Hello,

We sell radio-control parts online to people who build model aircraft, cars and small robots. We want a mini analogue hobby servo of our own and expect to sell 100,000 a year. A packed servo has to cost us less than 5 dollars.

It runs on 4.8 to 6 V. At 6 V we will advertise 0.245 N m at stall (2.5 kg on a 10 mm horn) and 0.08 s per 60 degrees. It should also hold 0.075 N m for as long as the flight lasts. The command is the usual pulse every 20 ms: 1.5 ms is neutral, and going from 1 to 2 ms should turn the horn through at least 90 degrees. Some radios send longer pulses, and those must not wreck it.

It drops into trays our customers already own. The opening is 36 x 15.5 mm, with an 8 mm wide notch at one end for the lead. Four rubber grommets with 4 mm necks sit on a 43 x 7.5 mm pattern, centred on the opening. Measured from the underside of the mounting ears, there is 22 mm below and 15 mm above, including the shaft end that carries the horn. Horns have the 25-tooth, 5.9 mm spline and a 2.5 mm self-tapping screw. The plug fits three 0.64 mm square pins at 2.54 mm pitch, with plus in the middle. With its lead, the servo should weigh under 28 g. Use is dry.

It ships in a padded envelope and has to survive 1 m drops in it. Most returns are for broken leads and sloppy horns, so a 10 N pull on the lead must not reach the joints inside, and play at the horn should stay under 3 degrees. We repair returns ourselves: the servo must open with a hand screwdriver and close again, and we need to see whether a buyer has been inside.

Regards

---

**1. Torque and speed leave a narrow window for the ratio**

The load is 24.5 N on a 10 mm horn, or 0.245 N m. A brushed magnet motor suits the price. The one chosen gives 5.4 mN m and draws 1.2 A when stalled at 6 V, so its winding is 5 ohm. Lead, contacts and bridge add 0.4 ohm, which leaves 5.4 x 5 / 5.4 = 5.0 mN m.

- Torque, with an assumed 65 % train efficiency, needs at least 0.245 / (0.005 x 0.65) = 75:1.
- Speed needs 60 / 0.08 = 750 degrees a second. The motor turns the greased train at about 10,180 rpm, or 61,100 degrees a second, so the ratio may be 81:1 at most.

I choose 34/9 x 34/10 x 24/9 x 23/10 = 78.8:1.

**2. The motor stands upright, in a short can**

A round 15.5 mm can is wider than the 15 mm case, so the can has flat sides, 12 mm apart. Laid on its flats it would again be 15.5 mm wide. Laid on edge it would be 15.5 mm high, more than the 14 mm that it takes upright as ordered below, and would need a crown gear. It therefore stands upright at the end away from the output.

The stock can is 18.6 mm long. Under this gear train it would put the spline's end 37.6 mm above the base, and the tray allows 22 + 15 = 37 mm. At this volume I order the can 14 mm long, which brings the total to 33 mm.

**3. Four gear stages on two pins**

Three stages would save a gear. With 2.3:1 kept at the output, the other two would need 5.9:1 each: a 53-tooth wheel on a nine-tooth pinion, 15.9 mm across at module 0.3. The gear room is 13 mm wide. Four stages fit, with wheels of 10.4 to 12.4 mm.

The second compound gear could idle on the output shaft and save a pin. That shaft is 6.1 mm thick, and the gear's pinion is only 4.6 mm over its tips. It gets its own pin instead, on a moulded bridge over the motor's pinion. The first and third gears share the middle pin. Wheels pass each other with 0.45 mm between faces.

**4. Acetal teeth, coarser toward the output**

Modules are 0.3, 0.3, 0.4 and 0.5, rising with torque. At stall the last mesh carries 245 N mm / 5.4 mm base radius = 45 N. Tooth roots there are estimated at 62 MPa at stall and 21 MPa under a lasting load, still to be tested: acetal yields near 65 MPa, so the last mesh may need wider faces.

Steel gears would take more. The four gears hold about 1 cm³, so steel would add some 6 g and pass the 28 g limit, and they would cost more. Moulded acetal serves both targets. The motor pinion is brass, because it has to grip a 1 mm shaft.

The pins are hardened bearing steel, 1.2 mm thick. With the last mesh's 45 N alone, near the middle of a 9 mm span, bending is 45 x 9 / 4 = 101 N mm, and 32 x 101 / (π x 1.2³) = about 600 MPa. Soft steel would bend.

**5. Output bearings that keep the horn's load off the sensor**

The output gear turns on a hollow 4.4 mm stub of the gear deck and in a nylon bushing in the roof. The horn load, taken at the spline's end, acts about 11 mm above the stub's middle, and the bearings are 6.5 mm apart. The bushing therefore takes 24.5 x 11 / 6.5 = 41 N, and up to 4 N more from the teeth: 45 / (6.1 x 1.2) = 6.1 MPa. A ball bearing would run with less play, but the price decides for the bushing.

A carbon potentiometer stands under the output, and its shaft passes through the stub into a keyed socket. Four crush ribs take up play there. A magnetic sensor would not wear, but costs more.

**6. Stops for pulses that are too long**

A lug on the output gear meets two blocks in the top case, 90 degrees each side of neutral. The potentiometer has 220 degrees, so it never reaches its own ends. At the motor's full 0.256 N m the lug presses with 256 / 4.5 = 57 N on 1.1 x 2.7 mm, or 19 MPa.

**7. A three-piece case that opens**

Welding would be cheapest but rules out repair. Four 1.6 x 22 mm screws run from the cover through the middle case and form threads in the top case. Their heads lie within the base.

Mounting ears and upper bearing are both in the top case, so that part of the horn's load reaches the tray without crossing a seam. The ears' seats are open at the ends, so grommets slide in. A drop of brittle lacquer fills the cross recess of one case screw, to show whether a buyer has been inside. A label over the cover's seam could lap the cover by 1.5 mm at most, and would stay whole when the top case lifts off.

The motor is glued in its pocket. A pad on the cover stands 0.15 mm behind its tail, so a drop cannot drive it out. Dry use needs no seals.

**8. Lead, wires and amplifier**

A rubber sleeve, 3 mm high, is squeezed into a 2.6 mm notch and grips the lead. Its flange bears on the inside of the wall.

The amplifier is analogue, set to 10 microseconds a degree. Its bridge is good for 1.7 A against 6 / 5.4 = 1.1 A at stall. When a stall lasts, the board cuts the current to 0.4 A. The motor then gives 5.4 x 0.4 / 1.2 = 1.8 mN m, and the horn still holds 0.0018 x 78.8 x 0.65 = 0.09 N m. Two wires run to the motor and three to the potentiometer, the latter looped so that the board can lift out.

**Making**

- Top case, middle case, cover: injection moulded in 30 % glass-filled nylon, with walls of about 1 mm and 0.5 degree draft on the main walls.
- Four gears: injection moulded in unfilled acetal, each with three gates in a ring, clear of the teeth.
- Motor pinion: brass, turned and drilled in one chucking, then hobbed on its bore.
- Bushing: moulded nylon, gated on a flat of its rim.
- Strain relief: pressed nitrile rubber.
- Board: 0.8 mm glass-epoxy, etched and reflowed. Label: die-cut film.
- Bought: motor, potentiometer, pins, screws, lead, plug housing, contacts. Pins are ordered +0/-0.1 mm long, so they never hold the top case off its seam.

**Assembly**

1. Press both pins into the middle case, to the floors of their holes.
2. Press the pinion on the motor shaft; glue the motor in from below.
3. Thread the sleeve on the lead; solder lead and potentiometer to the board.
4. Fit the potentiometer from below with two screws.
5. Drop in the first, second and output gears, then the third, whose wheel overlaps the output's. Grease them.
6. Press the bushing into the top case and lower it over the pins.
7. Lay in board and sleeve, solder the motor wires, set neutral, close the cover, drive four screws.
8. Test, label, put the drop of lacquer in one case screw, fit the plug.

For service, the same four screws free the gears from above and the board from below.

**Check against the brief**

- 0.245 N m at stall: to be tested. 0.256 is calculated; the train must reach 62 % efficiency.
- 0.08 s per 60 degrees: 60 / 775 = 0.077 s calculated at running speed, to be tested. Timed from rest it is missed, at an estimated 0.09 s. Question to the buyer: does the advertised time count from rest? If so, it needs a stronger, dearer motor before release, and teeth and bridge must be checked for its stall.
- 0.075 N m lasting: 0.085 calculated, a third of peak. Heating, about 0.4² x 5 = 0.8 W in the winding, is to be tested.
- 90 degrees for 1 to 2 ms: set to 100, to be tested at 4.8 and 6 V.
- Over-long pulses: to be tested. The stops hold the travel against the stalled motor, but the blow of the running rotor on lug and teeth has yet to be worked out. Past 2.4 ms the motor stalls there with 1.1² x 5 = 6 W in its winding, which it may bear for only seconds. The board therefore cuts the current to 0.4 A when a stall lasts, which leaves 0.4² x 5 = 0.8 W, as under the lasting load. The delay, and stalling there, are to be tested.
- Tray opening: met. The body is 35.5 x 15 mm in 36 x 15.5 mm, and the sleeve's 0.3 mm nose, 6 mm wide, passes the 8 mm notch.
- Grommets, spline, horn screw, plug: met. Seats 4 mm wide on 43 x 7.5 mm, 25 teeth on 5.9 mm, a 2.1 mm pilot for the 2.5 mm screw, three ways at 2.54 mm for 0.64 mm pins, plus in the middle.
- Heights: met, 19.9 of 22 mm below and 13.1 of 15 mm above.
- Under 28 g: 24.5 g estimated, to be weighed.
- Play under 3 degrees: about 2.5 estimated with the moulds at the middle of their bands, to be tested. At the loose ends of the output's bore and stub, 0.08 mm more play at 5.75 mm radius adds 0.8 degrees: 3.3, missed. Those two bands must be narrowed before release.
- Lead pull: not shown. The sleeve grips the lead by friction, over the wall's 1.1 mm only. That grip must be worked out against 10 N and tested; if it falls short, a lower notch must squeeze the sleeve harder.
- Drops: to be tested.
- Opening and closing with a hand screwdriver: met, by four cross-recess screws that go back into their own threads.
- Tamper sign: to be tested. The lacquered screw holds the cover under its head and the top case by 6.3 mm of thread, so with that screw in, neither comes off. For service the screwdriver's tip chips the lacquer out, and each repair needs a new drop. Getting past it unnoticed is to be tried.
- 5 dollars: not costed; parts, assembly and packing must be priced first. Moulded gears and case, plain bearings, brushed motor and carbon potentiometer serve it.

Weak spots I accept: nothing slips, so a hard knock on the horn can strip teeth. Full stall torque lasts only until the board cuts the current back, which leaves about 0.09 N m. The fits need precision moulds, with bands of 0.065 to 0.09 mm on most of them. At their loose ends a pin or the bushing loses its press, though it stays captive; this stays open until their bands are narrowed too. The model has the present motor, not the stronger one that a time counted from rest would need.

design.py (build123d, millimetres) builds the pieces and their assembly, and ends with product, the parts list, where each made piece names the folder of its shop programs. Its other words: bodies: what moves as one, the first standing still; joins: how the copies of a body hold; joints: a tree, each at 0 in the pose drawn; stops: copies that meet at the end of a range; couples: gears, screws, belts and cables; cables: drawn only; order: each copy with the way it comes from, and how far; show: about six seconds of the product at work; stands: false if it is held, hung or bolted down; mounted: what a wall, door or bench holds; yearly: how many are made in a year; spec: the ratings, loads, sizes and flows of such a product; drives: what moves each axis; tools: tool points with their payload; tolerances: datums, sizes and fits that matter, by piece. Part 1 of 2:

FILE: design.py
"""Mini analogue hobby servo with plastic gears: 35.5 x 15 x 29 mm, 4.8 to 6 V, 0.245 N m, 0.08 s per 60 degrees.

Servo coordinates: X along the case, Y across it, Z up the output axis from the base."""

import math
from collections import namedtuple

from build123d import *


# ---- Case
LENGTH, WIDTH, HEIGHT = 35.5, 15, 29
CORNER_R, CREST_R, EDGE_R, RAMP_BLEND_R = 0.7, 0.4, 0.25, 2
DRAFT = 0.5
WALL, BAY_WALL, INNER_R, BAY_END_X = 1, 1.1, 0.3, 2
COVER_SEAM, TOP_SEAM = 1.9, 16.8
RIM_PLAY, LIP_PLAY = 0.03, 0.1  # a side, where the top case and the cover centre on the middle case
SHOULDER_Z, LEDGE_Z, STEP_Z = 25.5, 28.6, 27.9
LEDGE_X, STEP_X = 9.6, 9.9
ROOF_WIDTH, ROOF_X, ROOF_FOOT_X = 13, (-13.2, 14.4), (-15.4, 16)
BOSS_D, BOSS_TOP, SHAFT_HOLE_D = 11.8, 29.6, 6.4
FRAME_X, FRAME_LENGTH, FRAME_TOP, FRAME_RIM = 7.5, 8.4, 29.5, 0.55
LABEL_Z, LABEL_SIZE, LABEL_R, LABEL_T = 29.25, (7, 11.5), 0.5, 0.1

# ---- Mounting tabs: four open seats for servo grommets, on 43 x 7.5
TAB_SPAN, TAB_WIDTH, TAB_Z, TAB_T, TAB_ROOT_R = 48.4, 14.6, 19.9, 2, 0.3
MOUNT_PITCH, MOUNT_D, MOUNT_SLOT = (43, 7.5), 4, 2.4

# ---- Screws: 1.6 mm thread-forming, for plastics, with a pan head
SCREW_PITCH = (32.2, 11.7)
SCREW_D, HEAD_D, HEAD_H = 1.6, 3, 1.1
CASE_SCREW, POT_SCREW, THREAD_PITCH = 22, 5, 0.64
PILOT_D, CLEAR_D, POST_R = 1.35, 1.8, 1.6
HEAD_SEAT, HEAD_ROOM_R = 1.1, 1.65

# ---- Gear train, 79 : 1 in four greased stages; the shifts fill out the centre distances
# The acetal teeth bear 21 MPa at their roots under a lasting load and 62 MPa at stall; contact ratios stay over 1.1 with all play open
Gear = namedtuple("Gear", "module teeth shift tip_d")
MOTOR_PINION, WHEEL_1 = Gear(0.3, 9, 0.4, 3.45), Gear(0.3, 34, -0.4, 10.55)
PINION_1, WHEEL_2 = Gear(0.3, 10, 0.45, 3.8), Gear(0.3, 34, 0.09, 10.8)
PINION_2, WHEEL_3 = Gear(0.4, 9, 0.35, 4.6), Gear(0.4, 24, 0.05, 10.4)
PINION_3, OUTPUT_WHEEL = Gear(0.5, 10, 0.45, 6.4), Gear(0.5, 23, 0.1, 12.4)
STAGES = [(MOTOR_PINION, WHEEL_1), (PINION_1, WHEEL_2), (PINION_2, WHEEL_3), (PINION_3, OUTPUT_WHEEL)]
RATIOS = [wheel.teeth / pinion.teeth for pinion, wheel in STAGES]
PRESSURE_ANGLE, BACKLASH = 20, 0.03
PINION_THINNING = 0.045  # the brass teeth give the first mesh more backlash, since its two seats come from opposite halves of the mould
OUTPUT_X, OUTPUT_CENTRES, MOTOR_CENTRES, PIN_CENTRES = -6.25, 8.5, 6.45, 6.75
MIDDLE_X = OUTPUT_X + OUTPUT_CENTRES
MOTOR_X, END_X = MIDDLE_X + MOTOR_CENTRES, MIDDLE_X + PIN_CENTRES

# ---- Fits, across; they leave 2 degrees of lost motion. Bores come off ground core pins
PIN_D, LONG_PIN, SHORT_PIN = 1.2, 12, 8
PIN_SHORTFALL = 0.1  # the pins are bought this much under length at most, and never over, so that the top case closes on its seam
PIN_PRESS_D, PIN_SOCKET_D, GEAR_BORE = PIN_D - 0.014, PIN_D + 0.01, PIN_D + 0.03  # in the deck; in the roof; in the gears
RUNNING_PLAY, SEAT_PLAY = 0.04, 0.04  # in both bearings of the output; round the noses of motor and potentiometer
BUSH_PRESS, BUSH_CLOSING = 0.04, 0.02  # the bushing's oversize, and what its bore loses as it goes in
LEAD_IN, EDGE_BREAK = 0.3, 0.15  # the second where a land is too narrow for the first

# ---- Bands of those fits, under and over the size; the moulds are tuned to their middles
PIN_BAND, BORE_BAND, JOURNAL_BAND, BUSH_BAND = (-0.025, 0.04), (-0.02, 0.06), (-0.06, 0.02), (-0.045, 0.045)
MOTOR_SEAT_BAND, PINION_BAND = (-0.035, 0.04), (0, 0.025)

# ---- Heights in the gear room
END_PLAY, PASSING, END_ROOM = 0.07, 0.45, 0.1  # at each thrust face; between wheels, of which end play takes 0.21; beyond pins and noses
DECK_UNDER, DECK_TOP, RIB_TOP, PIN_BOSS_TOP, RIM_TOP, RIM_W = 16, 17.2, 17.5, 17.7, 18, 0.8
CEILING, MIDDLE_PIN_Z, END_PIN_Z = 27.8, 16.45, 20.6
PIN_BOSS_D, END_BOSS_D, BRIDGE_BOSS_D = 3, 2.7, 2.5
PINION_Z, PINION_H, PINION_LEAD_IN = 17.6, 1.4, 0.1
GEAR_1_FACE, GEAR_2_FACE, GEAR_3_FACE, OUTPUT_FACE = 0.85, 1.3, 2.7, 3.5
GEAR_1_Z = PIN_BOSS_TOP + END_PLAY
GEAR_2_Z = GEAR_1_Z + GEAR_1_FACE + PASSING
GEAR_3_Z = OUTPUT_Z = GEAR_2_Z + GEAR_2_FACE + PASSING
WHEEL_3_Z = OUTPUT_Z + OUTPUT_FACE + PASSING
TRAIN_TOP = WHEEL_3_Z + GEAR_3_FACE
GEAR_2_CUP_R, GEAR_2_GATE = 3.35, (4, 1.3, 0.25)  # the gates' ring, and the width and depth of their dimples
GEAR_3_DISH, GEAR_3_DISH_R = 0.8, 3.2
BRIDGE_FOOT_D, BRIDGE_D, BRIDGE_BORE, BRIDGE_UNDER, BRIDGE_TOP = 7, 5.3, 3.75, 19.3, 22.1
OUTPUT_WEB, OUTPUT_RIM_R = 1.8, 4.1
SUPPORT_D, STUB_D, STUB_TOP = 5.9, 4.4, 23.3
BUSH_H, BUSH_D, BUSH_GATE_FLAT = 1.35, 8, 0.4
TRAVEL = 90  # each way from neutral, to the stops
LUG_W, LUG_R, COLLAR_R, COLLAR_ANGLE, STOP_R, STOP_T = 2.2, 5.2, 3.8, 110, 4, 2

# ---- Output: the standard 25-tooth servo spline, 5.9 mm, with the pilot for a 2.5 mm horn screw
SPLINE_TEETH, SPLINE_D, SPLINE_ROOT_D, SPLINE_Z, SPLINE_TOP = 25, 5.9, 5.4, 29.9, 33
JOURNAL_D = 6.1
HORN_PILOT_D, HORN_PILOT_DEPTH = 2.1, 6

# ---- Motor: the flat-sided 15.5 x 12 can of the 030 frame, ordered 14 long and with a 1 mm shaft
MOTOR_D, MOTOR_FLATS, MOTOR_LENGTH, MOTOR_EDGE_R = 15.5, 12, 14, 0.7
MOTOR_NOSE, MOTOR_TAIL, MOTOR_SHAFT_D = (4.7, 1.5), (5, 0.7), 1
MOTOR_TAG_R, MOTOR_TAG_ANGLE, MOTOR_TAG_H = 4, 23, 0.8
MOTOR_REAR = DECK_UNDER - MOTOR_LENGTH
MOTOR_PLAY, BACKING_GAP = 0.06, 0.15  # a side, for the adhesive; behind motor and board, so that the cover closes on its seam
KNURL_D, KNURL_DEPTH, KNURL_GROOVES = 1.04, 0.08, 12  # the grooves have room for all the brass that the lands displace
VOLTS, STALL_AMPS, MOTOR_RPM, MOTOR_STALL, EFFICIENCY = 6, 1.2, 11000, 0.0054, 0.65  # stall in N m
MOTOR_FREE_AMPS, RUNNING_AMPS = 0.09, 0.16  # the motor alone; turning the greased train, with no load
MOTOR_OHMS, LINE_OHMS = VOLTS / STALL_AMPS, 0.4  # the winding; bridge, lead and contacts

# ---- Potentiometer, hung by two opposite ears; its shaft has more end play than the output
POT_D, POT_H, POT_BUSH = 10, 5, (4, 0.9)
POT_SHAFT_D, POT_BLADE, POT_TOP, POT_END_PLAY = 2.5, 1.5, 25.5, 0.1
POT_EAR_R, POT_EAR_ANGLE, POT_EAR_T = 6.8, 40, 1.2
POT_TAG_X, POT_TAG_PITCH, POT_TAG_H = 3, 2.5, 1.2
POT_Z = DECK_UNDER - END_ROOM - POT_H
BLADE_PLAY, CRUSH_RIB_R, CRUSH_RIB_PITCH, CRUSH = 0.1, 0.3, 1.1, 0.02  # four ribs in the output gear take up the play on the blade

# ---- Lead and its strain relief, which the cover squeezes into the notch
LEAD_D = 1.3
WIRE_D, POT_WIRE_D, POT_LOOP, POT_LOOP_R = 0.7, 0.5, 6, 1.8
RELIEF_SIZE, RELIEF_FLANGE, RELIEF_NOSE = (6, 3), (0.8, 0.5), 0.3
NOTCH_SIZE = (RELIEF_SIZE[0], RELIEF_SIZE[1] - 0.4)
LEAD_Z = COVER_SEAM + NOTCH_SIZE[1] / 2
LEAD_WAY = [
    ((-21.7, 0.9, 6.7), (0, 1, -0.3), 0),
    ((-21.6, 10, 4.4), (-0.05, 1, -0.2), -10),
    ((-24.3, 26, 2.4), (-0.15, 1, -0.05), -5),
    ((-19, 44, 1.6), (0.7, 0.7, -0.05), 50),
    ((5, 52, 0.7), (1, -0.1, 0), 90),
    ((29, 37, 0.7), (0.55, -0.85, 0), 90),
    ((35.8, 8, 1.2), (0.03, -1, 0), 90),
    ((36.9, -5, 1.2), (0.03, -1, 0), 90),
]

# ---- Board
BOARD_X, BOARD_WIDTH, BOARD_T, BOARD_NOTCH = (-15.7, 0.6), 12.4, 0.8, (1.5, 2.3, 1)
BOARD_Z = LEAD_Z + LEAD_D / 2
BOARD_RIB_X, BOARD_RIB_W, BOARD_GRIP_Y = (-13.3, -3.8), 0.9, 5.5
LEAD_PAD_X, LEAD_PAD_PITCH = -13.9, 1.4
MOTOR_PAD, POT_PAD_X, POT_PAD_PITCH, POT_HOLE_D = (-0.9, 3.4), -1.6, 1.3, 0.6

# ---- Socket: the standard three-way servo socket, 2.54 mm pitch, for 0.64 mm square pins
SOCKET_PITCH, SOCKET_LENGTH, SOCKET_T = 2.54, 14, 2.5
SOCKET_WIDTH, SOCKET_GRIP = 7.6, (8.2, 5)
CONTACT_W, CONTACT_Y, CONTACT_CATCH = 1.7, 0.8, 0.3
SOCKET_AT, SOCKET_TURN = (36.1, -26.7, 0), -1.5

BASE = (Align.CENTER, Align.CENTER, Align.MIN)
SLOPE = math.tan(math.radians(DRAFT))
SCREWS = [(sx * SCREW_PITCH[0] / 2, sy * SCREW_PITCH[1] / 2) for sx in (-1, 1) for sy in (-1, 1)]
POT_EARS = [(s * POT_EAR_R * math.cos(math.radians(POT_EAR_ANGLE)), s * POT_EAR_R * math.sin(math.radians(POT_EAR_ANGLE))) for s in (-1, 1)]


def level(z):
    return Plane.XY.offset(z)


def inside_corners(wall):
    """The plan of a room within the case's walls, less the four screw posts."""
    with BuildSketch() as plan:
        Rectangle(LENGTH - 2 * wall, WIDTH - 2 * wall)
        with GridLocations(SCREW_PITCH[0] + 2 * POST_R, SCREW_PITCH[1] + 2 * POST_R, 2, 2):
            side = 4 * POST_R + 2 * (wall - WALL)
            RectangleRounded(side, side, POST_R + wall - WALL, mode=Mode.SUBTRACT)
    return plan.sketch


def drafted(plan, z, height):
    """The plan raised from z, its sides leaning in by the draft angle."""
    with BuildPart() as body:
        extrude(level(z) * plan, height)
        draft([f for f in body.faces() if f.bounding_box().size.Z > height / 2], level(z), DRAFT)
    return body.part


def side_view(points):
    """An outline in X and Z, to be extruded across the case."""
    with BuildSketch(Plane.XZ) as outline:
        Polygon(*points, align=None)
    return outline.sketch


def turned(points, x=0):
    """A half section in radius and Z, to be revolved about the upright at x."""
    return side_view([(x + r, z) for r, z in points])


def upright(x=0):
    return Axis((x, 0, 0), (0, 0, 1))


def polar(r, angle):
    return r * math.cos(angle), r * math.sin(angle)


def teeth(gear, z, gap_first=False, thinning=BACKLASH / 2):
    """Involute spur teeth with round roots at height z; a tooth points along X, or a gap."""
    m, n, pressure = gear.module, gear.teeth, math.radians(PRESSURE_ANGLE)
    base, tip, root = m * n / 2 * math.cos(pressure), gear.tip_d / 2, m * (n / 2 - 1.25 + gear.shift)
    foot = root + 0.25 * m
    start = max(base, foot)

    def half(r):
        roll = math.acos(min(base / r, 1))
        thickness = math.pi / 2 + 2 * gear.shift * math.tan(pressure) - thinning / m
        return thickness / n + math.tan(pressure) - pressure - math.tan(roll) + roll

    pitch, flank = 2 * math.pi / n, (start, (start + tip) / 2, tip)
    with BuildSketch(level(z)) as outline:
        with BuildLine():
            for k in range(n):
                middle = (k + gap_first / 2) * pitch
                for side in (-1, 1):
                    ThreePointArc(*[polar(r, middle + side * half(r)) for r in flank])
                    if start > foot:
                        Line(*[polar(r, middle + side * half(start)) for r in (foot, start)])
                Line(*[polar(tip, middle + side * half(tip)) for side in (-1, 1)])
                ThreePointArc(polar(foot, middle + half(start)), polar(root, middle + pitch / 2), polar(foot, middle + pitch - half(start)))
        make_face()
    return outline.sketch


def socket_hole(d, mouth, floor, x=0, lead_in=LEAD_IN):
    """The half section of a blind hole with a lead-in at its mouth."""
    return turned([(0, mouth), (d / 2 + lead_in, mouth), (d / 2, mouth + math.copysign(lead_in, floor - mouth)), (d / 2, floor), (0, floor)], x)


def tabs():
    """Both mounting tabs as one plate, each with two open seats between three prongs."""
    with BuildPart() as plate:
        with BuildSketch(level(TAB_Z)) as plan:
            RectangleRounded(TAB_SPAN, TAB_WIDTH, CORNER_R)
            with GridLocations(*MOUNT_PITCH, 2, 2):
                Circle(MOUNT_D / 2, mode=Mode.SUBTRACT)
            with GridLocations(TAB_SPAN, MOUNT_PITCH[1], 2, 2):
                Rectangle(TAB_SPAN - MOUNT_PITCH[0], MOUNT_SLOT, mode=Mode.SUBTRACT)
            fillet(plan.vertices().filter_by(lambda v: abs(abs(abs(v.Y) - MOUNT_PITCH[1] / 2) - MOUNT_SLOT / 2) < 0.01), 0.35)
        extrude(amount=TAB_T)
        fillet(plate.edges().group_by(Axis.Z)[-1], 0.2)
        # A cove where each tab meets its end wall
        span = LENGTH + 2 * TAB_ROOT_R - 0.06
        with BuildSketch(Plane.XZ), Locations((0, TAB_Z + TAB_T + TAB_ROOT_R)):
            Rectangle(span, TAB_ROOT_R, align=(Align.CENTER, Align.MAX))
            with GridLocations(span, 0, 2, 1):
                Circle(TAB_ROOT_R, mode=Mode.SUBTRACT)
        extrude(amount=TAB_WIDTH / 2 - 0.3, both=True)
    return plate.part


def make_top_case():
    """The gear cover, with the mounting tabs."""
    end, bush_top = LENGTH / 2, CEILING + BUSH_H
    shoulder = [(-end, TAB_Z), (end, TAB_Z), (end, SHOULDER_Z), (STEP_X, STEP_Z), (LEDGE_X, LEDGE_Z), (-LEDGE_X, LEDGE_Z), (-end, SHOULDER_Z)]
    with BuildPart() as roof:
        # Its ramps run into the shoulder's slopes with a blend
        with BuildSketch(Plane.XZ) as outline:
            Polygon(*shoulder, align=None)
            Polygon((ROOF_FOOT_X[0], SHOULDER_Z), (ROOF_FOOT_X[1], SHOULDER_Z), (ROOF_X[1], HEIGHT), (ROOF_X[0], HEIGHT), align=None)
            fillet(outline.vertices().filter_by(lambda v: SHOULDER_Z + 0.1 < v.Y < STEP_Z), RAMP_BLEND_R)
            Rectangle(LENGTH - 2 * CORNER_R, 2 * HEIGHT, mode=Mode.INTERSECT)
        extrude(amount=ROOF_WIDTH / 2, both=True)
        with Locations((FRAME_X, 0, HEIGHT)):
            Box(FRAME_LENGTH, ROOF_WIDTH, FRAME_TOP - HEIGHT, align=BASE)
        fillet(roof.edges().filter_by(lambda e: e.center().Z > SHOULDER_Z + 0.1 and abs(e.center().X) < end - CORNER_R - 0.01 and (abs(e.center().Y) > 1 or e.center().Z > STEP_Z)), EDGE_R / 2)
    with BuildPart() as case:
        # Walls, drafted both ways from the tabs' underside, under a shoulder that slopes to each end
        with BuildSketch(level(TAB_Z)):
            RectangleRounded(LENGTH, WIDTH, CORNER_R)
        extrude(amount=HEIGHT - TAB_Z, taper=DRAFT)
        extrude(side_view(shoulder), WIDTH, both=True, mode=Mode.INTERSECT)
        crest = case.edges().filter_by(lambda e: e.center().Z > SHOULDER_Z - 0.1)
        fillet(crest.filter_by(lambda e: abs(e.center().Y) > 1 or abs(e.center().X) > end - 1), CREST_R)
        with BuildSketch(-level(TAB_Z)):
            RectangleRounded(LENGTH, WIDTH, CORNER_R)
        extrude(amount=TAB_Z - TOP_SEAM, taper=DRAFT)
        # Raised roof with its label frame, output boss and tabs
        add(roof.part)
        with Locations((OUTPUT_X, 0, HEIGHT)):
            Cylinder(BOSS_D / 2, BOSS_TOP - HEIGHT, align=BASE)
        fillet(case.edges().sort_by(Axis.Z)[-1], EDGE_R)
        with BuildSketch(level(LABEL_Z)), Locations((FRAME_X, 0)):
            RectangleRounded(FRAME_LENGTH - 2 * FRAME_RIM, ROOF_WIDTH - 2 * FRAME_RIM, 0.4)
        extrude(amount=1, mode=Mode.SUBTRACT)
        add(tabs())
        # Gear room
        add(gear_room(), mode=Mode.SUBTRACT)
        # Sockets for the gear pins; the end pin's boss stays clear of the third wheel
        for x, d, z, pin_top in ((MIDDLE_X, PIN_BOSS_D, TRAIN_TOP - GEAR_3_DISH, MIDDLE_PIN_Z + LONG_PIN), (END_X, END_BOSS_D, TRAIN_TOP, END_PIN_Z + SHORT_PIN)):
            revolve(turned([(0, z + END_PLAY), (d / 2, z + END_PLAY), (d / 2, CEILING), (0, CEILING)], x), upright(x))
            revolve(socket_hole(PIN_SOCKET_D, z + END_PLAY, pin_top + END_ROOM, x), upright(x), mode=Mode.SUBTRACT)
        # Two stops for the output's lug
        stop_w = WIDTH / 2 - WALL / 2 - STOP_R
        with BuildSketch(level(WHEEL_3_Z)), Locations((OUTPUT_X + (LUG_W + STOP_T) / 2, 0)), GridLocations(0, 2 * STOP_R + stop_w, 1, 2):
            Rectangle(STOP_T, stop_w)
        extrude(amount=CEILING - WHEEL_3_Z)
        # Seat of the bushing, and the way out for the shaft
        revolve(socket_hole(BUSH_D, CEILING, bush_top, OUTPUT_X), upright(OUTPUT_X), mode=Mode.SUBTRACT)
        with Locations((OUTPUT_X, 0, bush_top)):
            Cylinder(SHAFT_HOLE_D / 2, BOSS_TOP - bush_top, align=BASE, mode=Mode.SUBTRACT)
        # Pilots for the case screws
        with Locations(*[(x, y, TOP_SEAM) for x, y in SCREWS]):
            Cylinder(PILOT_D / 2, HEAD_SEAT + CASE_SCREW + 1.1 - TOP_SEAM, align=BASE, mode=Mode.SUBTRACT)
            Cone(SCREW_D / 2, PILOT_D / 2, 0.4, align=BASE, mode=Mode.SUBTRACT)
    return case.part


def gear_room():
    """The hollow of the top case: one wall under the shoulder, and higher under the raised roof."""
    end, under = LENGTH / 2, WALL + 0.1
    with BuildPart() as ceiling:
        shoulder = [(-end, TOP_SEAM), (end, TOP_SEAM), (end, SHOULDER_Z - under), (STEP_X, STEP_Z - under), (LEDGE_X - under, LEDGE_Z - under), (-LEDGE_X, LEDGE_Z - under), (-end, SHOULDER_Z - under)]
        extrude(side_view(shoulder), WIDTH, both=True)
        roof = [(ROOF_FOOT_X[0] + under, SHOULDER_Z - under), (ROOF_FOOT_X[1] - under, SHOULDER_Z - under), (ROOF_X[1] - under, CEILING), (ROOF_X[0] + under, CEILING)]
        extrude(side_view(roof), ROOF_WIDTH / 2 - WALL, both=True)
        fillet(ceiling.edges().group_by(Axis.Z)[-1], EDGE_R)
    with BuildPart() as room:
        add(drafted(inside_corners(WALL), TOP_SEAM, CEILING - TOP_SEAM))
        add(ceiling.part, mode=Mode.INTERSECT)
    return room.part


def motor_plan(play=0.0):
    """The flat-sided outline of the motor's can."""
    with BuildSketch() as plan:
        Circle(MOTOR_D / 2 + play)
        Rectangle(2 * MOTOR_D, MOTOR_FLATS + 2 * play, mode=Mode.INTERSECT)
        fillet(plan.vertices().filter_by(lambda v: abs(v.Y) > 1), 1.5)
    return plan.sketch


def make_middle_case():
    """The body: gear deck above, motor pocket and electronics bay below."""
    depth = DECK_UNDER - COVER_SEAM
    pocket_play = MOTOR_PLAY + depth * SLOPE
    with BuildPart() as pocket:
        add(drafted(Pos(MOTOR_X, 0) * motor_plan(pocket_play), COVER_SEAM, depth))
        fillet(pocket.edges().group_by(Axis.Z)[-1], MOTOR_EDGE_R - 0.1)
        # Lead-ins on both flats
        with BuildSketch(level(COVER_SEAM)), Locations((MOTOR_X, 0)):
            Rectangle(MOTOR_D / 2 + 1, MOTOR_FLATS + 2 * (pocket_play + LEAD_IN))
        extrude(amount=3 * LEAD_IN, taper=30)
    with BuildSketch() as bay_plan:
        add(inside_corners(BAY_WALL))
        with Locations((MOTOR_X, 0)):
            Circle(MOTOR_D / 2 + pocket_play + RIM_W, mode=Mode.SUBTRACT)
        with Locations((BAY_END_X, 0)):
            Rectangle(LENGTH, WIDTH, align=(Align.MIN, Align.CENTER), mode=Mode.SUBTRACT)
    with BuildPart() as bay:
        add(drafted(bay_plan.sketch, COVER_SEAM, depth))
        fillet(bay.edges().group_by(Axis.Z)[-1], INNER_R)
    with BuildPart() as bridge:
        # It carries the end pin over the motor's pinion, and is open toward gear 1
        section = [(0, DECK_TOP), (BRIDGE_FOOT_D / 2, DECK_TOP), (BRIDGE_D / 2, BRIDGE_UNDER), (BRIDGE_BOSS_D / 2, BRIDGE_TOP), (0, BRIDGE_TOP)]
        revolve(turned(section, END_X), upright(END_X))
        with Locations((MIDDLE_X, 0, DECK_TOP)):
            Cylinder(WHEEL_1.tip_d / 2 + 0.2, BRIDGE_TOP - DECK_TOP, align=BASE, mode=Mode.SUBTRACT)
    with BuildPart() as case:
        with BuildSketch(level(COVER_SEAM)):
            RectangleRounded(LENGTH, WIDTH, CORNER_R)
        extrude(amount=TOP_SEAM - COVER_SEAM, taper=DRAFT)
        # Gear deck, whose rim centres the top case
        extrude(level(TOP_SEAM) * inside_corners(WALL + RIM_PLAY), RIM_TOP - TOP_SEAM)
        chamfer(case.edges().group_by(Axis.Z)[-1], LEAD_IN)
        extrude(level(DECK_TOP) * inside_corners(WALL + RIM_PLAY + RIM_W), RIM_TOP - DECK_TOP, mode=Mode.SUBTRACT)
        # Ribbed support for the output gear, which stands on its shoulder and turns on its stub
        seat = OUTPUT_Z - END_PLAY
        with Locations((OUTPUT_X, 0, DECK_TOP)):
            Box(RIM_W, WIDTH - 2 * WALL - RIM_W, RIB_TOP - DECK_TOP, align=BASE)
        support = [(0, DECK_TOP), (SUPPORT_D / 2 + 1, DECK_TOP), (SUPPORT_D / 2 + 1, RIB_TOP), (SUPPORT_D / 2, RIB_TOP), (SUPPORT_D / 2 - 0.05, seat), (STUB_D / 2, seat),
                   (STUB_D / 2, STUB_TOP - LEAD_IN), (STUB_D / 2 - LEAD_IN, STUB_TOP), (0, STUB_TOP)]
        revolve(turned(support, OUTPUT_X), upright(OUTPUT_X))
        with Locations((MIDDLE_X, 0, DECK_TOP)):
            Cylinder(PIN_BOSS_D / 2, PIN_BOSS_TOP - DECK_TOP, align=BASE)
        add(bridge.part)
        # Motor pocket, and the bay for potentiometer and board
        add(pocket.part, mode=Mode.SUBTRACT)
        add(bay.part, mode=Mode.SUBTRACT)
        board_top = BOARD_Z + BOARD_T
        with BuildSketch(level(COVER_SEAM)), Locations((BOARD_X[1] + 0.6, 0)):
            Rectangle(4, 2 * MOTOR_PAD[1] + 1.6)
        extrude(amount=board_top + 0.2 - COVER_SEAM, taper=2 * DRAFT, mode=Mode.SUBTRACT)
        # Ribs that the board lies against
        with BuildSketch(level(board_top)), Locations(*[(x, 0) for x in BOARD_RIB_X]), GridLocations(0, 2 * BOARD_GRIP_Y + WALL, 1, 2):
            Rectangle(BOARD_RIB_W, WALL)
        extrude(amount=DECK_UNDER - board_top, taper=-DRAFT)
        # Bosses for the potentiometer's screws, each tied to its side wall by a rib
        ear_z = POT_Z + POT_EAR_T
        with BuildSketch(level(ear_z)):
            for x, y in POT_EARS:
                with Locations((OUTPUT_X + x, y)):
                    Circle(POST_R)
                    Rectangle(RIM_W, WIDTH / 2 - WALL / 2 - abs(y), align=(Align.CENTER, Align.MIN if y > 0 else Align.MAX))
        extrude(amount=DECK_UNDER - ear_z, taper=-DRAFT)
        with Locations(*[(OUTPUT_X + x, y, ear_z) for x, y in POT_EARS]):
            Cylinder(PILOT_D / 2, POT_SCREW + 0.5 - POT_EAR_T, align=BASE, mode=Mode.SUBTRACT)
            Cone(SCREW_D / 2, PILOT_D / 2, 0.4, align=BASE, mode=Mode.SUBTRACT)
        # Seats for the noses of potentiometer and motor, and the ways through the deck
        revolve(socket_hole(POT_BUSH[0] + SEAT_PLAY, DECK_UNDER, DECK_UNDER + POT_BUSH[1], OUTPUT_X), upright(OUTPUT_X), mode=Mode.SUBTRACT)
        revolve(turned([(0, DECK_UNDER), (POT_SHAFT_D / 2 + 0.2, DECK_UNDER), (POT_SHAFT_D / 2 + 0.1, STUB_TOP), (0, STUB_TOP)], OUTPUT_X), upright(OUTPUT_X), mode=Mode.SUBTRACT)
        revolve(socket_hole(MOTOR_NOSE[0] + SEAT_PLAY, DECK_UNDER, DECK_UNDER + MOTOR_NOSE[1] + END_ROOM, MOTOR_X), upright(MOTOR_X), mode=Mode.SUBTRACT)
        with Locations((MOTOR_X, 0, DECK_UNDER)):
            Cylinder(BRIDGE_BORE / 2, BRIDGE_UNDER - DECK_UNDER, align=BASE, mode=Mode.SUBTRACT)
        # Blind holes, to whose floors the gear pins are pressed
        for x, mouth, floor in ((MIDDLE_X, PIN_BOSS_TOP, MIDDLE_PIN_Z), (END_X, BRIDGE_TOP, END_PIN_Z)):
            revolve(socket_hole(PIN_PRESS_D, mouth, floor, x, EDGE_BREAK), upright(x), mode=Mode.SUBTRACT)
        # Screw passages, and the notch for the lead
        with Locations(*[(x, y, COVER_SEAM) for x, y in SCREWS]):
            Cone(CLEAR_D / 2 + (TOP_SEAM - COVER_SEAM) * SLOPE, CLEAR_D / 2, TOP_SEAM - COVER_SEAM, align=BASE, mode=Mode.SUBTRACT)
        with Locations((-LENGTH / 2, 0, COVER_SEAM)):
            Box(4, *NOTCH_SIZE, align=BASE, mode=Mode.SUBTRACT)
    return case.part


def make_bottom_cover():
    """The base, which holds board, motor and strain relief in."""
    length, width = LENGTH - 0.1, WIDTH - 0.1
    with BuildPart() as cover:
        # A plate whose corners are left out for the screw heads, under a thin flange
        with BuildSketch() as plan:
            Rectangle(length, width)
            with GridLocations(SCREW_PITCH[0] + 2 * HEAD_ROOM_R, SCREW_PITCH[1] + 2 * HEAD_ROOM_R, 2, 2):
                RectangleRounded(4 * HEAD_ROOM_R, 4 * HEAD_ROOM_R, HEAD_ROOM_R, mode=Mode.SUBTRACT)
            fillet(plan.vertices().filter_by(lambda v: abs(v.X) > length / 2 - 0.01 or abs(v.Y) > width / 2 - 0.01), 0.5)
        extrude(amount=HEAD_SEAT)
        fillet(cover.edges().group_by(Axis.Z)[0], CREST_R)
        with BuildSketch(level(HEAD_SEAT)):
            RectangleRounded(length, width, CORNER_R)
        extrude(amount=COVER_SEAM - HEAD_SEAT)
        with Locations(*[(x, y, 0) for x, y in SCREWS]):
            Cylinder(CLEAR_D / 2 + 0.05, COVER_SEAM, align=BASE, mode=Mode.SUBTRACT)
        # Hollow, with a lip along each side of the bay
        with BuildSketch(level(WALL)) as hollow:
            Rectangle(LENGTH - 2 * BAY_WALL, WIDTH - 2 * BAY_WALL)
            with Locations(*SCREWS):
                Circle(HEAD_ROOM_R + 0.8, mode=Mode.SUBTRACT)
            fillet(hollow.vertices(), INNER_R + 0.05)
        extrude(amount=COVER_SEAM - WALL, mode=Mode.SUBTRACT)
        fillet(cover.edges().filter_by(lambda e: abs(e.center().Z - WALL) < 0.01), INNER_R)
        lip_y, lip_x = WIDTH / 2 - BAY_WALL - LIP_PLAY, (BOARD_RIB_X[0] - BOARD_RIB_W / 2, BOARD_RIB_X[1] + BOARD_RIB_W / 2)
        with BuildSketch(level(WALL)), Locations((sum(lip_x) / 2, 0)), GridLocations(0, 2 * BOARD_GRIP_Y + WALL, 1, 2):
            Rectangle(lip_x[1] - lip_x[0], WALL)
        extrude(amount=COVER_SEAM - WALL)
        with BuildSketch(level(COVER_SEAM)), Locations((sum(lip_x) / 2, 0)), GridLocations(0, lip_y + BOARD_GRIP_Y, 1, 2):
            Rectangle(lip_x[1] - lip_x[0], lip_y - BOARD_GRIP_Y)
        extrude(amount=0.6)
        # Four posts that keep the board at its ribs
        with BuildSketch(level(COVER_SEAM)), Locations(*[(x, 0) for x in BOARD_RIB_X]), GridLocations(0, lip_y + BOARD_GRIP_Y, 1, 2):
            Rectangle(BOARD_RIB_W, lip_y - BOARD_GRIP_Y)
        extrude(amount=BOARD_Z - BACKING_GAP - COVER_SEAM)
        chamfer(cover.edges().group_by(Axis.Z)[-1].filter_by(lambda e: abs(e.center().Y) > lip_y - 0.01), LEAD_IN)
        # A pad that stands just behind the motor's tail
        with Locations((MOTOR_X, 0, WALL)):
            Cylinder(MOTOR_TAIL[0] / 2 - 0.5, MOTOR_REAR - MOTOR_TAIL[1] - BACKING_GAP - WALL, align=BASE)
            Cylinder(MOTOR_SHAFT_D / 2 + 0.4, COVER_SEAM, align=BASE, mode=Mode.SUBTRACT)
    return cover.part


def make_pinion():
    """Brass pinion, pressed on the knurl of the motor's shaft"""
    with BuildPart() as pinion:
        extrude(teeth(MOTOR_PINION, 0, thinning=PINION_THINNING), PINION_H)
        Cylinder(MOTOR_SHAFT_D / 2, PINION_H, align=BASE, mode=Mode.SUBTRACT)
        chamfer(pinion.edges().group_by(Axis.Z)[0].sort_by(SortBy.LENGTH)[-1], PINION_LEAD_IN)
    return pinion.part


def make_gear_1():
    """Low on the middle pin: wheel below, pinion above"""
    top = GEAR_3_Z - END_PLAY - GEAR_1_Z
    with BuildPart() as gear:
        extrude(teeth(WHEEL_1, 0), GEAR_1_FACE)
        extrude(teeth(PINION_1, GEAR_1_FACE), top - GEAR_1_FACE)
        revolve(socket_hole(GEAR_BORE, 0, top), Axis.Z, mode=Mode.SUBTRACT)
    return gear.part


def make_gear_2():
    """On the end pin: a wheel cupped over the bridge, a tall hub and a pinion"""
    seat, hub_top, top = BRIDGE_TOP + END_PLAY - GEAR_2_Z, WHEEL_3_Z - PASSING - GEAR_2_Z, TRAIN_TOP - GEAR_2_Z
    hub_r, (ring_r, dimple_d, dimple_depth) = PINION_2.tip_d / 2 + 0.1, GEAR_2_GATE
    with BuildPart() as gear:
        extrude(teeth(WHEEL_2, 0, gap_first=True), GEAR_2_FACE)
        revolve(turned([(0, GEAR_2_FACE), (GEAR_2_CUP_R, GEAR_2_FACE), (hub_r + 0.1, seat + 1.1), (hub_r, hub_top), (0, hub_top)]), Axis.Z)
        extrude(teeth(PINION_2, hub_top), top - hub_top)
        revolve(turned([(0, 0), (BRIDGE_D / 2 + 0.35, 0), (BRIDGE_BOSS_D / 2 + 0.3, seat), (0, seat)]), Axis.Z, mode=Mode.SUBTRACT)
        revolve(socket_hole(GEAR_BORE, seat, top), Axis.Z, mode=Mode.SUBTRACT)
        # Dimples keep the gate marks off the first wheel
        with PolarLocations(ring_r, 3):
            Cone(dimple_d / 2, dimple_d / 2 - 0.1, dimple_depth, align=BASE, mode=Mode.SUBTRACT)
    return gear.part


def make_gear_3():
    """High on the middle pin: pinion below, dished wheel above"""
    wheel_z, top = WHEEL_3_Z - GEAR_3_Z, TRAIN_TOP - GEAR_3_Z
    floor = top - GEAR_3_DISH
    with BuildPart() as gear:
        extrude(teeth(PINION_3, 0, gap_first=True), wheel_z)
        extrude(teeth(WHEEL_3, wheel_z), GEAR_3_FACE)
        revolve(turned([(0, floor), (GEAR_3_DISH_R - GEAR_3_DISH / 2, floor), (GEAR_3_DISH_R, top), (0, top)]), Axis.Z, mode=Mode.SUBTRACT)
        revolve(socket_hole(GEAR_BORE, 0, floor), Axis.Z, mode=Mode.SUBTRACT)
    return gear.part


def make_output_gear():
    """Last wheel, shaft and spline in one piece."""
    spline_z, top, collar_top = SPLINE_Z - OUTPUT_Z, SPLINE_TOP - OUTPUT_Z, CEILING - END_PLAY - OUTPUT_Z
    floor, bore_top, journal_r = OUTPUT_WEB, STUB_TOP + PASSING - OUTPUT_Z, JOURNAL_D / 2
    with BuildPart() as spline:
        pitch, tooth = 2 * math.pi / SPLINE_TEETH, ((SPLINE_ROOT_D, -0.4), (SPLINE_D, -0.14), (SPLINE_D, 0.14), (SPLINE_ROOT_D, 0.4))
        with BuildSketch(level(spline_z)):
            Polygon(*[polar(d / 2, (k + part) * pitch) for k in range(SPLINE_TEETH) for d, part in tooth], align=None)
        extrude(amount=top - spline_z)
        revolve(turned([(0, spline_z), (journal_r, spline_z), (journal_r, top - 0.8), (SPLINE_ROOT_D / 2 - 0.2, top), (0, top)]), Axis.Z, mode=Mode.INTERSECT)
    with BuildPart() as gear:
        # Wheel, cored from above
        extrude(teeth(OUTPUT_WHEEL, 0), OUTPUT_FACE)
        revolve(turned([(0, floor), (OUTPUT_RIM_R - 0.2, floor), (OUTPUT_RIM_R, OUTPUT_FACE), (0, OUTPUT_FACE)]), Axis.Z, mode=Mode.SUBTRACT)
        # Shaft and spline
        revolve(turned([(0, floor), (journal_r + 0.1, floor), (journal_r, collar_top - 0.5), (journal_r, spline_z - EDGE_BREAK), (SPLINE_D / 2 + 0.02, spline_z), (0, spline_z)]), Axis.Z)
        add(spline.part)
        # Stop lug, with a higher collar that takes the thrust under the bushing
        with BuildSketch(level(floor)):
            Rectangle(LUG_R, LUG_W, align=(Align.MAX, Align.CENTER))
            Circle(LUG_R, mode=Mode.INTERSECT)
        extrude(amount=TRAIN_TOP - OUTPUT_Z - floor)
        with BuildSketch(Plane.XZ.rotated((0, 0, 180 - COLLAR_ANGLE / 2))):
            Polygon((0, floor), (OUTPUT_RIM_R + 0.2, floor), (OUTPUT_RIM_R + 0.2, OUTPUT_FACE), (COLLAR_R, OUTPUT_FACE), (COLLAR_R - 0.05, collar_top), (0, collar_top), align=None)
        revolve(axis=Axis.Z, revolution_arc=COLLAR_ANGLE)
        # Bore for the deck's stub, ribbed socket for the potentiometer's blade, pilot for the horn screw
        revolve(socket_hole(STUB_D + RUNNING_PLAY, 0, bore_top, lead_in=EDGE_BREAK), Axis.Z, mode=Mode.SUBTRACT)
        with BuildSketch(level(bore_top)):
            Circle((POT_SHAFT_D + BLADE_PLAY) / 2)
            Rectangle(2 * POT_SHAFT_D, POT_BLADE + BLADE_PLAY, mode=Mode.INTERSECT)
            with GridLocations(CRUSH_RIB_PITCH, POT_BLADE + 2 * (CRUSH_RIB_R - CRUSH), 2, 2):
                Circle(CRUSH_RIB_R, mode=Mode.SUBTRACT)
        extrude(amount=POT_TOP - STUB_TOP, mode=Mode.SUBTRACT)
        revolve(socket_hole(HORN_PILOT_D, top, top - HORN_PILOT_DEPTH), Axis.Z, mode=Mode.SUBTRACT)
    return gear.part


def make_bushing():
    """Upper bearing of the output, pressed into the roof"""
    inner, outer = (JOURNAL_D + RUNNING_PLAY + BUSH_CLOSING) / 2, (BUSH_D + BUSH_PRESS) / 2
    with BuildPart() as bushing:
        revolve(turned([(inner + EDGE_BREAK, 0), (outer, 0), (outer, BUSH_H - 0.1), (outer - 0.1, BUSH_H), (inner, BUSH_H), (inner, EDGE_BREAK)]), Axis.Z)
        # A flat keeps the gate's mark off the seat and the thrust face
        split(bisect_by=Plane.YZ.offset(outer - BUSH_GATE_FLAT), keep=Keep.BOTTOM)
    return bushing.part


def make_strain_relief():
    """Rubber sleeve round the lead, flanged inside the wall; Z runs out along the lead"""
    thick, rim = RELIEF_FLANGE
    with BuildPart() as relief:
        with BuildSketch(Plane.XY.offset(-thick)):
            RectangleRounded(RELIEF_SIZE[0] + 2 * rim, RELIEF_SIZE[1] + 2 * rim, rim)
        extrude(amount=thick)
        with BuildSketch():
            RectangleRounded(*RELIEF_SIZE, 0.3)
        extrude(amount=BAY_WALL + RELIEF_NOSE)
        fillet(relief.edges().group_by(Axis.Z)[-1], 0.25)
        with BuildSketch():
            SlotOverall(3 * LEAD_D + 0.4, LEAD_D + 0.04)
        extrude(amount=BAY_WALL + RELIEF_NOSE, both=True, mode=Mode.SUBTRACT)
    return relief.part


def make_board():
    """The bare amplifier board, notched for two screw posts"""
    with BuildPart() as board:
        with BuildSketch():
            with Locations((BOARD_X[0], 0)):
                Rectangle(BOARD_X[1] - BOARD_X[0], BOARD_WIDTH, align=(Align.MIN, Align.CENTER))
                with GridLocations(0, BOARD_WIDTH, 1, 2):
                    RectangleRounded(2 * BOARD_NOTCH[0], 2 * BOARD_NOTCH[1], BOARD_NOTCH[2], mode=Mode.SUBTRACT)
            with Locations((POT_PAD_X, 0)), GridLocations(0, POT_PAD_PITCH, 1, 3):
                Circle(POT_HOLE_D / 2, mode=Mode.SUBTRACT)
        extrude(amount=BOARD_T)
    return board.part


def make_roof_label():
    """The type label, stuck in the frame on the roof."""
    with BuildPart() as label:
        with BuildSketch():
            RectangleRounded(*LABEL_SIZE, LABEL_R)
        extrude(amount=LABEL_T)
    return label.part


def make_motor_can():
    """Can, magnets, bushes and end cap of the bought motor; Z = 0 is its face"""
    with BuildPart() as can:
        extrude(motor_plan(), -MOTOR_LENGTH)
        fillet(can.edges().group_by(Axis.Z)[-1], MOTOR_EDGE_R)
        Cylinder(MOTOR_NOSE[0] / 2, MOTOR_NOSE[1], align=BASE)
        chamfer(can.edges().group_by(Axis.Z)[-1], 0.3)
        with Locations((0, 0, -MOTOR_LENGTH - MOTOR_TAIL[1])):
            Cylinder(MOTOR_TAIL[0] / 2, MOTOR_TAIL[1], align=BASE)
        with Locations((0, 0, -MOTOR_LENGTH - MOTOR_TAG_H)), PolarLocations(MOTOR_TAG_R, 2, MOTOR_TAG_ANGLE):
            Box(0.3, 1.5, MOTOR_TAG_H, align=BASE)
        revolve(turned([(0, -0.6), (5.4, -0.6), (5.4, 2 - MOTOR_LENGTH), (0, 2 - MOTOR_LENGTH)]), Axis.Z, mode=Mode.SUBTRACT)
        Cylinder(MOTOR_SHAFT_D / 2 + 0.02, 3 * MOTOR_LENGTH, mode=Mode.SUBTRACT)
        with PolarLocations(5, 2, 30):
            Cylinder(1, 1.2, mode=Mode.SUBTRACT)  # two M2 face holes, unused
    return can.part


def make_motor_rotor():
    """Knurled shaft, three-pole armature and commutator of the bought motor"""
    tail, tip = -MOTOR_LENGTH - MOTOR_TAIL[1] + 0.1, PINION_Z + PINION_H - DECK_UNDER
    r, knurl_z = MOTOR_SHAFT_D / 2, PINION_Z - DECK_UNDER
    with BuildPart() as rotor:
        with BuildSketch(level(-8.5)):
            Circle(5.1)
            with PolarLocations(5, 3):
                SlotOverall(5, 1.2, mode=Mode.SUBTRACT)
        extrude(amount=6.5)
        section = [(0, tail), (r, tail), (r, 2.05 - MOTOR_LENGTH), (1.5, 2.05 - MOTOR_LENGTH), (1.5, -9.7), (2.4, -9.7), (2.4, -1), (1.3, -1), (1.3, -0.65), (r, -0.65), (r, knurl_z)]
        revolve(turned([*section, (KNURL_D / 2, knurl_z), (KNURL_D / 2, tip - EDGE_BREAK), (r - EDGE_BREAK, tip), (0, tip)]), Axis.Z)
        with BuildSketch(level(knurl_z)), PolarLocations(KNURL_D / 2, KNURL_GROOVES):
            RegularPolygon(KNURL_DEPTH, 4)
        extrude(amount=PINION_H, mode=Mode.SUBTRACT)
    return rotor.part


def make_pot_body():
    """Housing of the bought potentiometer, with its bush, two ears and three tags"""
    with BuildPart() as body:
        Cylinder(POT_D / 2, POT_H, align=BASE)
        with Locations((0, 0, POT_H)):
            Cylinder(POT_BUSH[0] / 2, POT_BUSH[1], align=BASE)
        with BuildSketch():
            SlotCenterPoint((0, 0), POT_EARS[1], HEAD_D)
            with Locations(*POT_EARS):
                Circle(CLEAR_D / 2, mode=Mode.SUBTRACT)
        extrude(amount=POT_EAR_T)
        with Locations((POT_TAG_X, 0, -POT_TAG_H)), GridLocations(0, POT_TAG_PITCH, 1, 3):
            Box(0.3, 1, POT_TAG_H, align=BASE)
        r, low, high = POT_SHAFT_D / 2 + 0.03, 1.5 - POT_END_PLAY, 3.3 + POT_END_PLAY
        revolve(turned([(0, low), (3.8, low), (3.8, high), (r, high), (r, POT_H + POT_BUSH[1]), (0, POT_H + POT_BUSH[1])]), Axis.Z, mode=Mode.SUBTRACT)
    return body.part


def make_pot_shaft():
    """Flatted shaft of the bought potentiometer; its hub takes the thrust, and the wiper disc none"""
    top, r = POT_TOP - POT_Z, POT_SHAFT_D / 2
    blade_z = STUB_TOP - POT_Z
    with BuildPart() as shaft:
        revolve(turned([(0, 1.5), (2, 1.5), (2, 1.9), (3.6, 1.9), (3.6, 2.9), (2, 2.9), (2, 3.3), (r, 3.3), (r, top), (0, top)]), Axis.Z)
        with Locations((0, 0, blade_z)), GridLocations(0, POT_BLADE + r, 1, 2):
            Box(2 * POT_SHAFT_D, r, top - blade_z, align=BASE, mode=Mode.SUBTRACT)
        chamfer(shaft.edges().group_by(Axis.Z)[-1], LEAD_IN)
    return shaft.part


def make_pin(length):
    """Hardened gear pin"""
    with BuildPart() as pin:
        Cylinder(PIN_D / 2, length, align=BASE)
        chamfer(pin.edges().filter_by(GeomType.CIRCLE), PIN_D / 10)
    return pin.part


def make_screw(length):
    """Pan-head thread-forming screw with a cross recess."""
    r, point, rim, crown = SCREW_D / 2, 0.8 * SCREW_D, (HEAD_D / 2, HEAD_H / 2), (1, HEAD_H)
    with BuildPart() as screw:
        with BuildSketch(Plane.XZ):
            with BuildLine():
                Polyline(crown, (0, HEAD_H), (0, -length), (0.15, -length), (r, point - length), (r, 0), (HEAD_D / 2, 0), rim)
                TangentArc(rim, crown, tangent=(0, 1))
            make_face()
        revolve(axis=Axis.Z)
        for turn in (0, 90):
            with BuildSketch(Plane.XZ.rotated((0, 0, turn))):
                Polygon((-0.85, HEAD_H), (-0.25, 0.25), (0.25, 0.25), (0.85, HEAD_H), align=None)
            extrude(amount=0.2, both=True, mode=Mode.SUBTRACT)
    return screw.part


def make_socket_housing():
    """Bought three-way housing; its mouth is at Y = 0."""
    top = (SOCKET_T + CONTACT_W) / 2
    with BuildPart() as housing:
        Box(SOCKET_WIDTH, SOCKET_LENGTH, SOCKET_T, align=(Align.CENTER, Align.MIN, Align.MIN))
        with Locations((0, SOCKET_LENGTH, 0)):
            Box(*SOCKET_GRIP, SOCKET_T, align=(Align.CENTER, Align.MAX, Align.MIN))
        corners = housing.edges().filter_by(Axis.Z).group_by(Axis.Y)
        fillet(corners[0] + corners[-1], 0.3)
        with Locations((0, CONTACT_Y, SOCKET_T / 2)), GridLocations(SOCKET_PITCH, 0, 3, 1):
            Box(CONTACT_W + 0.04, SOCKET_LENGTH, CONTACT_W + 0.04, align=(Align.CENTER, Align.MIN, Align.CENTER), mode=Mode.SUBTRACT)
            Box(1, 2 * CONTACT_Y, 1, mode=Mode.SUBTRACT)
        with BuildSketch(Plane.XZ), Locations((0, SOCKET_T / 2)), GridLocations(SOCKET_PITCH, 0, 3, 1):
            Rectangle(1.6, 1.6)
        extrude(amount=-0.3, taper=45, mode=Mode.SUBTRACT)
        # Windows over the contacts, and the slits that free three latch tongues
        with BuildSketch(level(top - 0.2)):
            with Locations((0, 4.45)), GridLocations(SOCKET_PITCH, 0, 3, 1):
                Rectangle(CONTACT_W + 0.04, 2.3)
            with Locations((0, 6.85)):
                with GridLocations(SOCKET_PITCH, 0, 2, 1):
                    Rectangle(1.1, 2.7)
                with GridLocations(2 * SOCKET_PITCH + CONTACT_W - 0.26, 0, 2, 1):
                    Rectangle(0.3, 2.7)
        extrude(amount=1, mode=Mode.SUBTRACT)
    return housing.part


def make_socket_contact():
    """Bought crimp contact: a box for the pin, a ramped catch for the tongue, and the crimp barrel."""
    with BuildPart() as contact:
        with BuildSketch(Plane.XZ):
            RectangleRounded(CONTACT_W, CONTACT_W, 0.25)
        extrude(amount=-4.7)
        with BuildSketch(Plane.YZ), Locations((0, CONTACT_W / 2)):
            Polygon((3.3, 0), (4.7, 0), (4.7, CONTACT_CATCH), (4.1, CONTACT_CATCH), align=None)
        extrude(amount=CONTACT_W / 2 - 0.25, both=True)
        with Locations((0, 4.7, -CONTACT_W / 2)):
            Box(1, 3, 0.4, align=(Align.CENTER, Align.MIN, Align.MIN))
        with BuildSketch(Plane.XZ.offset(-7.5)):
            Circle(CONTACT_W / 2)
            Circle(LEAD_D / 2 + 0.02, mode=Mode.SUBTRACT)
        extrude(amount=-4.5)
        Box(0.7, 9, 0.7, mode=Mode.SUBTRACT)
    return contact.part

SERVO = Location((0, 0, WIDTH / 2), (90, 0, 0))
SOCKET = Location(SOCKET_AT, (0, 0, SOCKET_TURN))

if __name__ == "__main__":
    case_screw, pot_screw, contact = make_screw(CASE_SCREW), make_screw(POT_SCREW), make_socket_contact()
    assembly = Compound(children=[
        SERVO * make_middle_case(),  # Middle case-1
        SERVO * make_top_case(),  # Top case-1
        SERVO * make_bottom_cover(),  # Bottom cover-1
        SERVO * Location((OUTPUT_X, 0, OUTPUT_Z)) * make_output_gear(),  # Output gear-1
        SERVO * Location((MIDDLE_X, 0, GEAR_3_Z)) * make_gear_3(),  # Third gear-1
        SERVO * Location((END_X, 0, GEAR_2_Z)) * make_gear_2(),  # Second gear-1
        SERVO * Location((MIDDLE_X, 0, GEAR_1_Z)) * make_gear_1(),  # First gear-1
        SERVO * Location((MOTOR_X, 0, PINION_Z)) * make_pinion(),  # Motor pinion-1
        SERVO * Location((OUTPUT_X, 0, CEILING)) * make_bushing(),  # Output bushing-1
        SERVO * Location((MIDDLE_X, 0, MIDDLE_PIN_Z)) * make_pin(LONG_PIN),  # Middle pin-1
        SERVO * Location((END_X, 0, END_PIN_Z)) * make_pin(SHORT_PIN),  # End pin-1
        SERVO * Location((MOTOR_X, 0, DECK_UNDER)) * make_motor_can(),  # Motor can-1
        SERVO * Location((MOTOR_X, 0, DECK_UNDER)) * make_motor_rotor(),  # Motor rotor-1
        SERVO * Location((OUTPUT_X, 0, POT_Z)) * make_pot_body(),  # Potentiometer body-1
        SERVO * Location((OUTPUT_X, 0, POT_Z)) * make_pot_shaft(),  # Potentiometer shaft-1
        *[SERVO * Location((OUTPUT_X + x, y, POT_Z), (180, 0, 0)) * pot_screw for x, y in POT_EARS],  # Potentiometer screw
        SERVO * Location((0, 0, BOARD_Z)) * make_board(),  # Control board-1
        SERVO * Location((BAY_WALL - LENGTH / 2, 0, LEAD_Z), (0, -90, 90)) * make_strain_relief(),  # Strain relief-1
        *[SERVO * Location((x, y, HEAD_SEAT), (180, 0, 0)) * case_screw for x, y in SCREWS],  # Case screw
        SERVO * Location((FRAME_X, 0, LABEL_Z)) * make_roof_label(),  # Roof label-1
        SOCKET * make_socket_housing(),  # Socket housing-1
        *[SOCKET * Location((k * SOCKET_PITCH, CONTACT_Y, SOCKET_T / 2)) * contact for k in (-1, 0, 1)],  # Socket contact
    ])


def at(x, y, z):
    return [x, -z, y + WIDTH / 2]


def way(x, y, z):
    return [x, -z, y]


def socket_at(x, y):
    return list((SOCKET * Location((x, y, SOCKET_T / 2))).position)


def hinge(name, body, x, **more):
    return {"name": name, "type": "hinge", "on": "case", "moves": body, "at": at(x, 0, OUTPUT_Z), "axis": way(0, 0, 1), **more}


def screw(length, finish, grams):
    thread = {"male": True, "d": SCREW_D, "pitch": -THREAD_PITCH, "from": [0, 0, 0], "to": [0, 0, -length]}
    return {"bought": f"thread-forming screw for plastics {SCREW_D} x {length}, pan head {HEAD_D} x {HEAD_H}, cross recess",
            "material": "bolt steel 23MnB4", "finish": finish, "grams": grams, "threads": [thread]}


def cable(d, colour, route):
    return {"d": d, "finish": f"{colour} plastic", "through": [["case", point, direction] for point, direction in route]}


def lead_core(k, colour):
    """One core of the flat lead, k = -1, 0, 1: from its pad, out through the strain relief, round behind the case, into its contact."""
    inward = [a - b for a, b in zip(socket_at(0, 0), socket_at(0, 1))]
    route = [(at(x, -k * LEAD_D, LEAD_Z), [-1, 0, 0]) for x in (LEAD_PAD_X + 0.8, -LENGTH / 2)]
    for (x, y, z), (dx, dy, dz), twist in LEAD_WAY:
        aside, up = polar(k * LEAD_D / math.hypot(dx, dy), math.radians(twist - 90))
        route.append(([x - aside * dy, y + aside * dx, z + up], [dx, dy, dz]))
    route += [(socket_at(k * SOCKET_PITCH, SOCKET_LENGTH + y), inward) for y in (0.5, -4)]
    return cable(LEAD_D, colour, route)


def pot_wire(k, colour):
    """From a tag of the potentiometer to its hole in the board, with a loop that lets the board lift out"""
    tag_x, high = OUTPUT_X + POT_TAG_X, POT_Z - POT_TAG_H / 2
    loop_x, low = tag_x - POT_LOOP, high - 2 * POT_LOOP_R
    return cable(POT_WIRE_D, colour, [
        (at(tag_x - 0.2, k * POT_TAG_PITCH, high), way(-1, 0, 0)),
        (at(loop_x, k * POT_TAG_PITCH, high), way(-1, 0, 0)),
        (at(loop_x - POT_LOOP_R, k * POT_TAG_PITCH, high - POT_LOOP_R), way(0, 0, -1)),
        (at(loop_x, k * POT_TAG_PITCH, low), way(1, 0, 0)),
        (at(POT_PAD_X - 2.4, k * POT_PAD_PITCH, low), way(1, 0, 0)),
        (at(POT_PAD_X, k * POT_PAD_PITCH, BOARD_Z + BOARD_T), way(0, 0, -1)),
    ])


def motor_wire(k, colour):
    """From a tag of the motor, past its tail, to a pad under the board"""
    x, y = polar(-k * MOTOR_TAG_R, math.radians(MOTOR_TAG_ANGLE))
    z, pad_y = (WALL + MOTOR_REAR) / 2, -k * MOTOR_PAD[1]
    round_tail = [(at(MOTOR_X, pad_y, z), way(-1, 0, 0))] if x > 0 else []
    return cable(WIRE_D, colour, [
        (at(MOTOR_X + x - 0.3, y - k * 0.6, z), way(-1, -k * 0.7, 0)),
        *round_tail,
        (at(MIDDLE_X - 0.3, pad_y, z + 0.05), way(-1, 0, 0.15)),
        (at(MOTOR_PAD[0] - 0.5, pad_y, BOARD_Z - WIRE_D / 2), way(-1, 0, 0.35)),
    ])


def fit(d, z, band, x=0):
    """The band of a round face of diameter d, about the upright at x."""
    return {"at": [x, d / 2, z], "size": list(band)}


UP, DOWN = way(0, 0, 1), way(0, 0, -1)
PAYLOAD, HORN_R = 2.5, 10
STALL_TORQUE = math.ceil(PAYLOAD * 9.81 * HORN_R) / 1000  # N m
PEAK_TORQUE = round(MOTOR_STALL * MOTOR_OHMS / (MOTOR_OHMS + LINE_OHMS) * math.prod(RATIOS) * EFFICIENCY, 3)
RUNNING_RPM = MOTOR_RPM * (VOLTS - RUNNING_AMPS * (MOTOR_OHMS + LINE_OHMS)) / (VOLTS - MOTOR_FREE_AMPS * MOTOR_OHMS)
LASTING = 1 / 3  # the share of the stall torque that motor and teeth bear for long: 0.8 W in the winding
MOTOR = "brushed DC motor 6 V 1.2 A stall, 11000 rpm, 5.4 mN m, neodymium magnets, flat can 15.5 x 12 x 14, knurled 1 mm shaft, clockwise with plus on its marked tag"
POTENTIOMETER = "servo potentiometer 5k linear, 220 degrees, 10 mm, with two mounting ears"
CASE = {"material": "PA6-GF30", "finish": "#232325 plastic"}
WHITE = "#f2f1ec plastic"
GEAR = {"material": "acetal (POM)", "finish": WHITE}

product = {
    "name": "Mini analogue hobby servo",
    "yearly": 100000,
    "pieces": {
        "Middle case": {"folder": "middle_case", **CASE},
        "Top case": {"folder": "top_case", **CASE},
        "Bottom cover": {"folder": "bottom_cover", **CASE},
        "Output gear": {"folder": "output_gear", **GEAR},
        "Third gear": {"folder": "third_gear", **GEAR},
        "Second gear": {"folder": "second_gear", **GEAR},
        "First gear": {"folder": "first_gear", **GEAR},
        "Motor pinion": {"folder": "motor_pinion", "material": "brass C360", "finish": "brass"},
        "Output bushing": {"folder": "output_bushing", "material": "PA6", "finish": WHITE},
        "Strain relief": {"folder": "strain_relief", "material": "rubber NBR", "finish": "black rubber"},
        "Control board": {"folder": "control_board", "material": "FR4", "finish": "green"},
        "Roof label": {"folder": "roof_label", "material": "PET", "finish": "#e04a35 plastic"},
        "Middle pin": {"bought": f"hardened and ground dowel pin {PIN_D} x {LONG_PIN}, length +0/-{PIN_SHORTFALL}", "material": "bearing steel 100Cr6", "finish": "steel", "grams": 0.11},
        "End pin": {"bought": f"hardened and ground dowel pin {PIN_D} x {SHORT_PIN}, length +0/-{PIN_SHORTFALL}", "material": "bearing steel 100Cr6", "finish": "steel", "grams": 0.07},
        "Motor can": {"bought": MOTOR, "material": "steel", "finish": "zinc steel", "grams": 6.3},
        "Motor rotor": {"bought": MOTOR, "material": "steel", "finish": "copper", "grams": 3},
        "Potentiometer body": {"bought": POTENTIOMETER, "material": "PBT-GF30", "finish": "#5f9c52 plastic", "grams": 0.7},
        "Potentiometer shaft": {"bought": POTENTIOMETER, "material": "brass", "finish": "brass", "grams": 0.5},
        "Potentiometer screw": screw(POT_SCREW, "zinc steel", 0.08),
        "Case screw": screw(CASE_SCREW, "blackened steel", 0.3),
        "Socket housing": {"bought": "servo socket housing, 3 ways, 2.54 mm", "material": "PA6", "finish": "#232325 plastic", "grams": 0.2},
        "Socket contact": {"bought": "crimp socket contact 3 A for 0.64 mm pins, gilded", "material": "phosphor bronze", "finish": "gold", "grams": 0.07},
    },
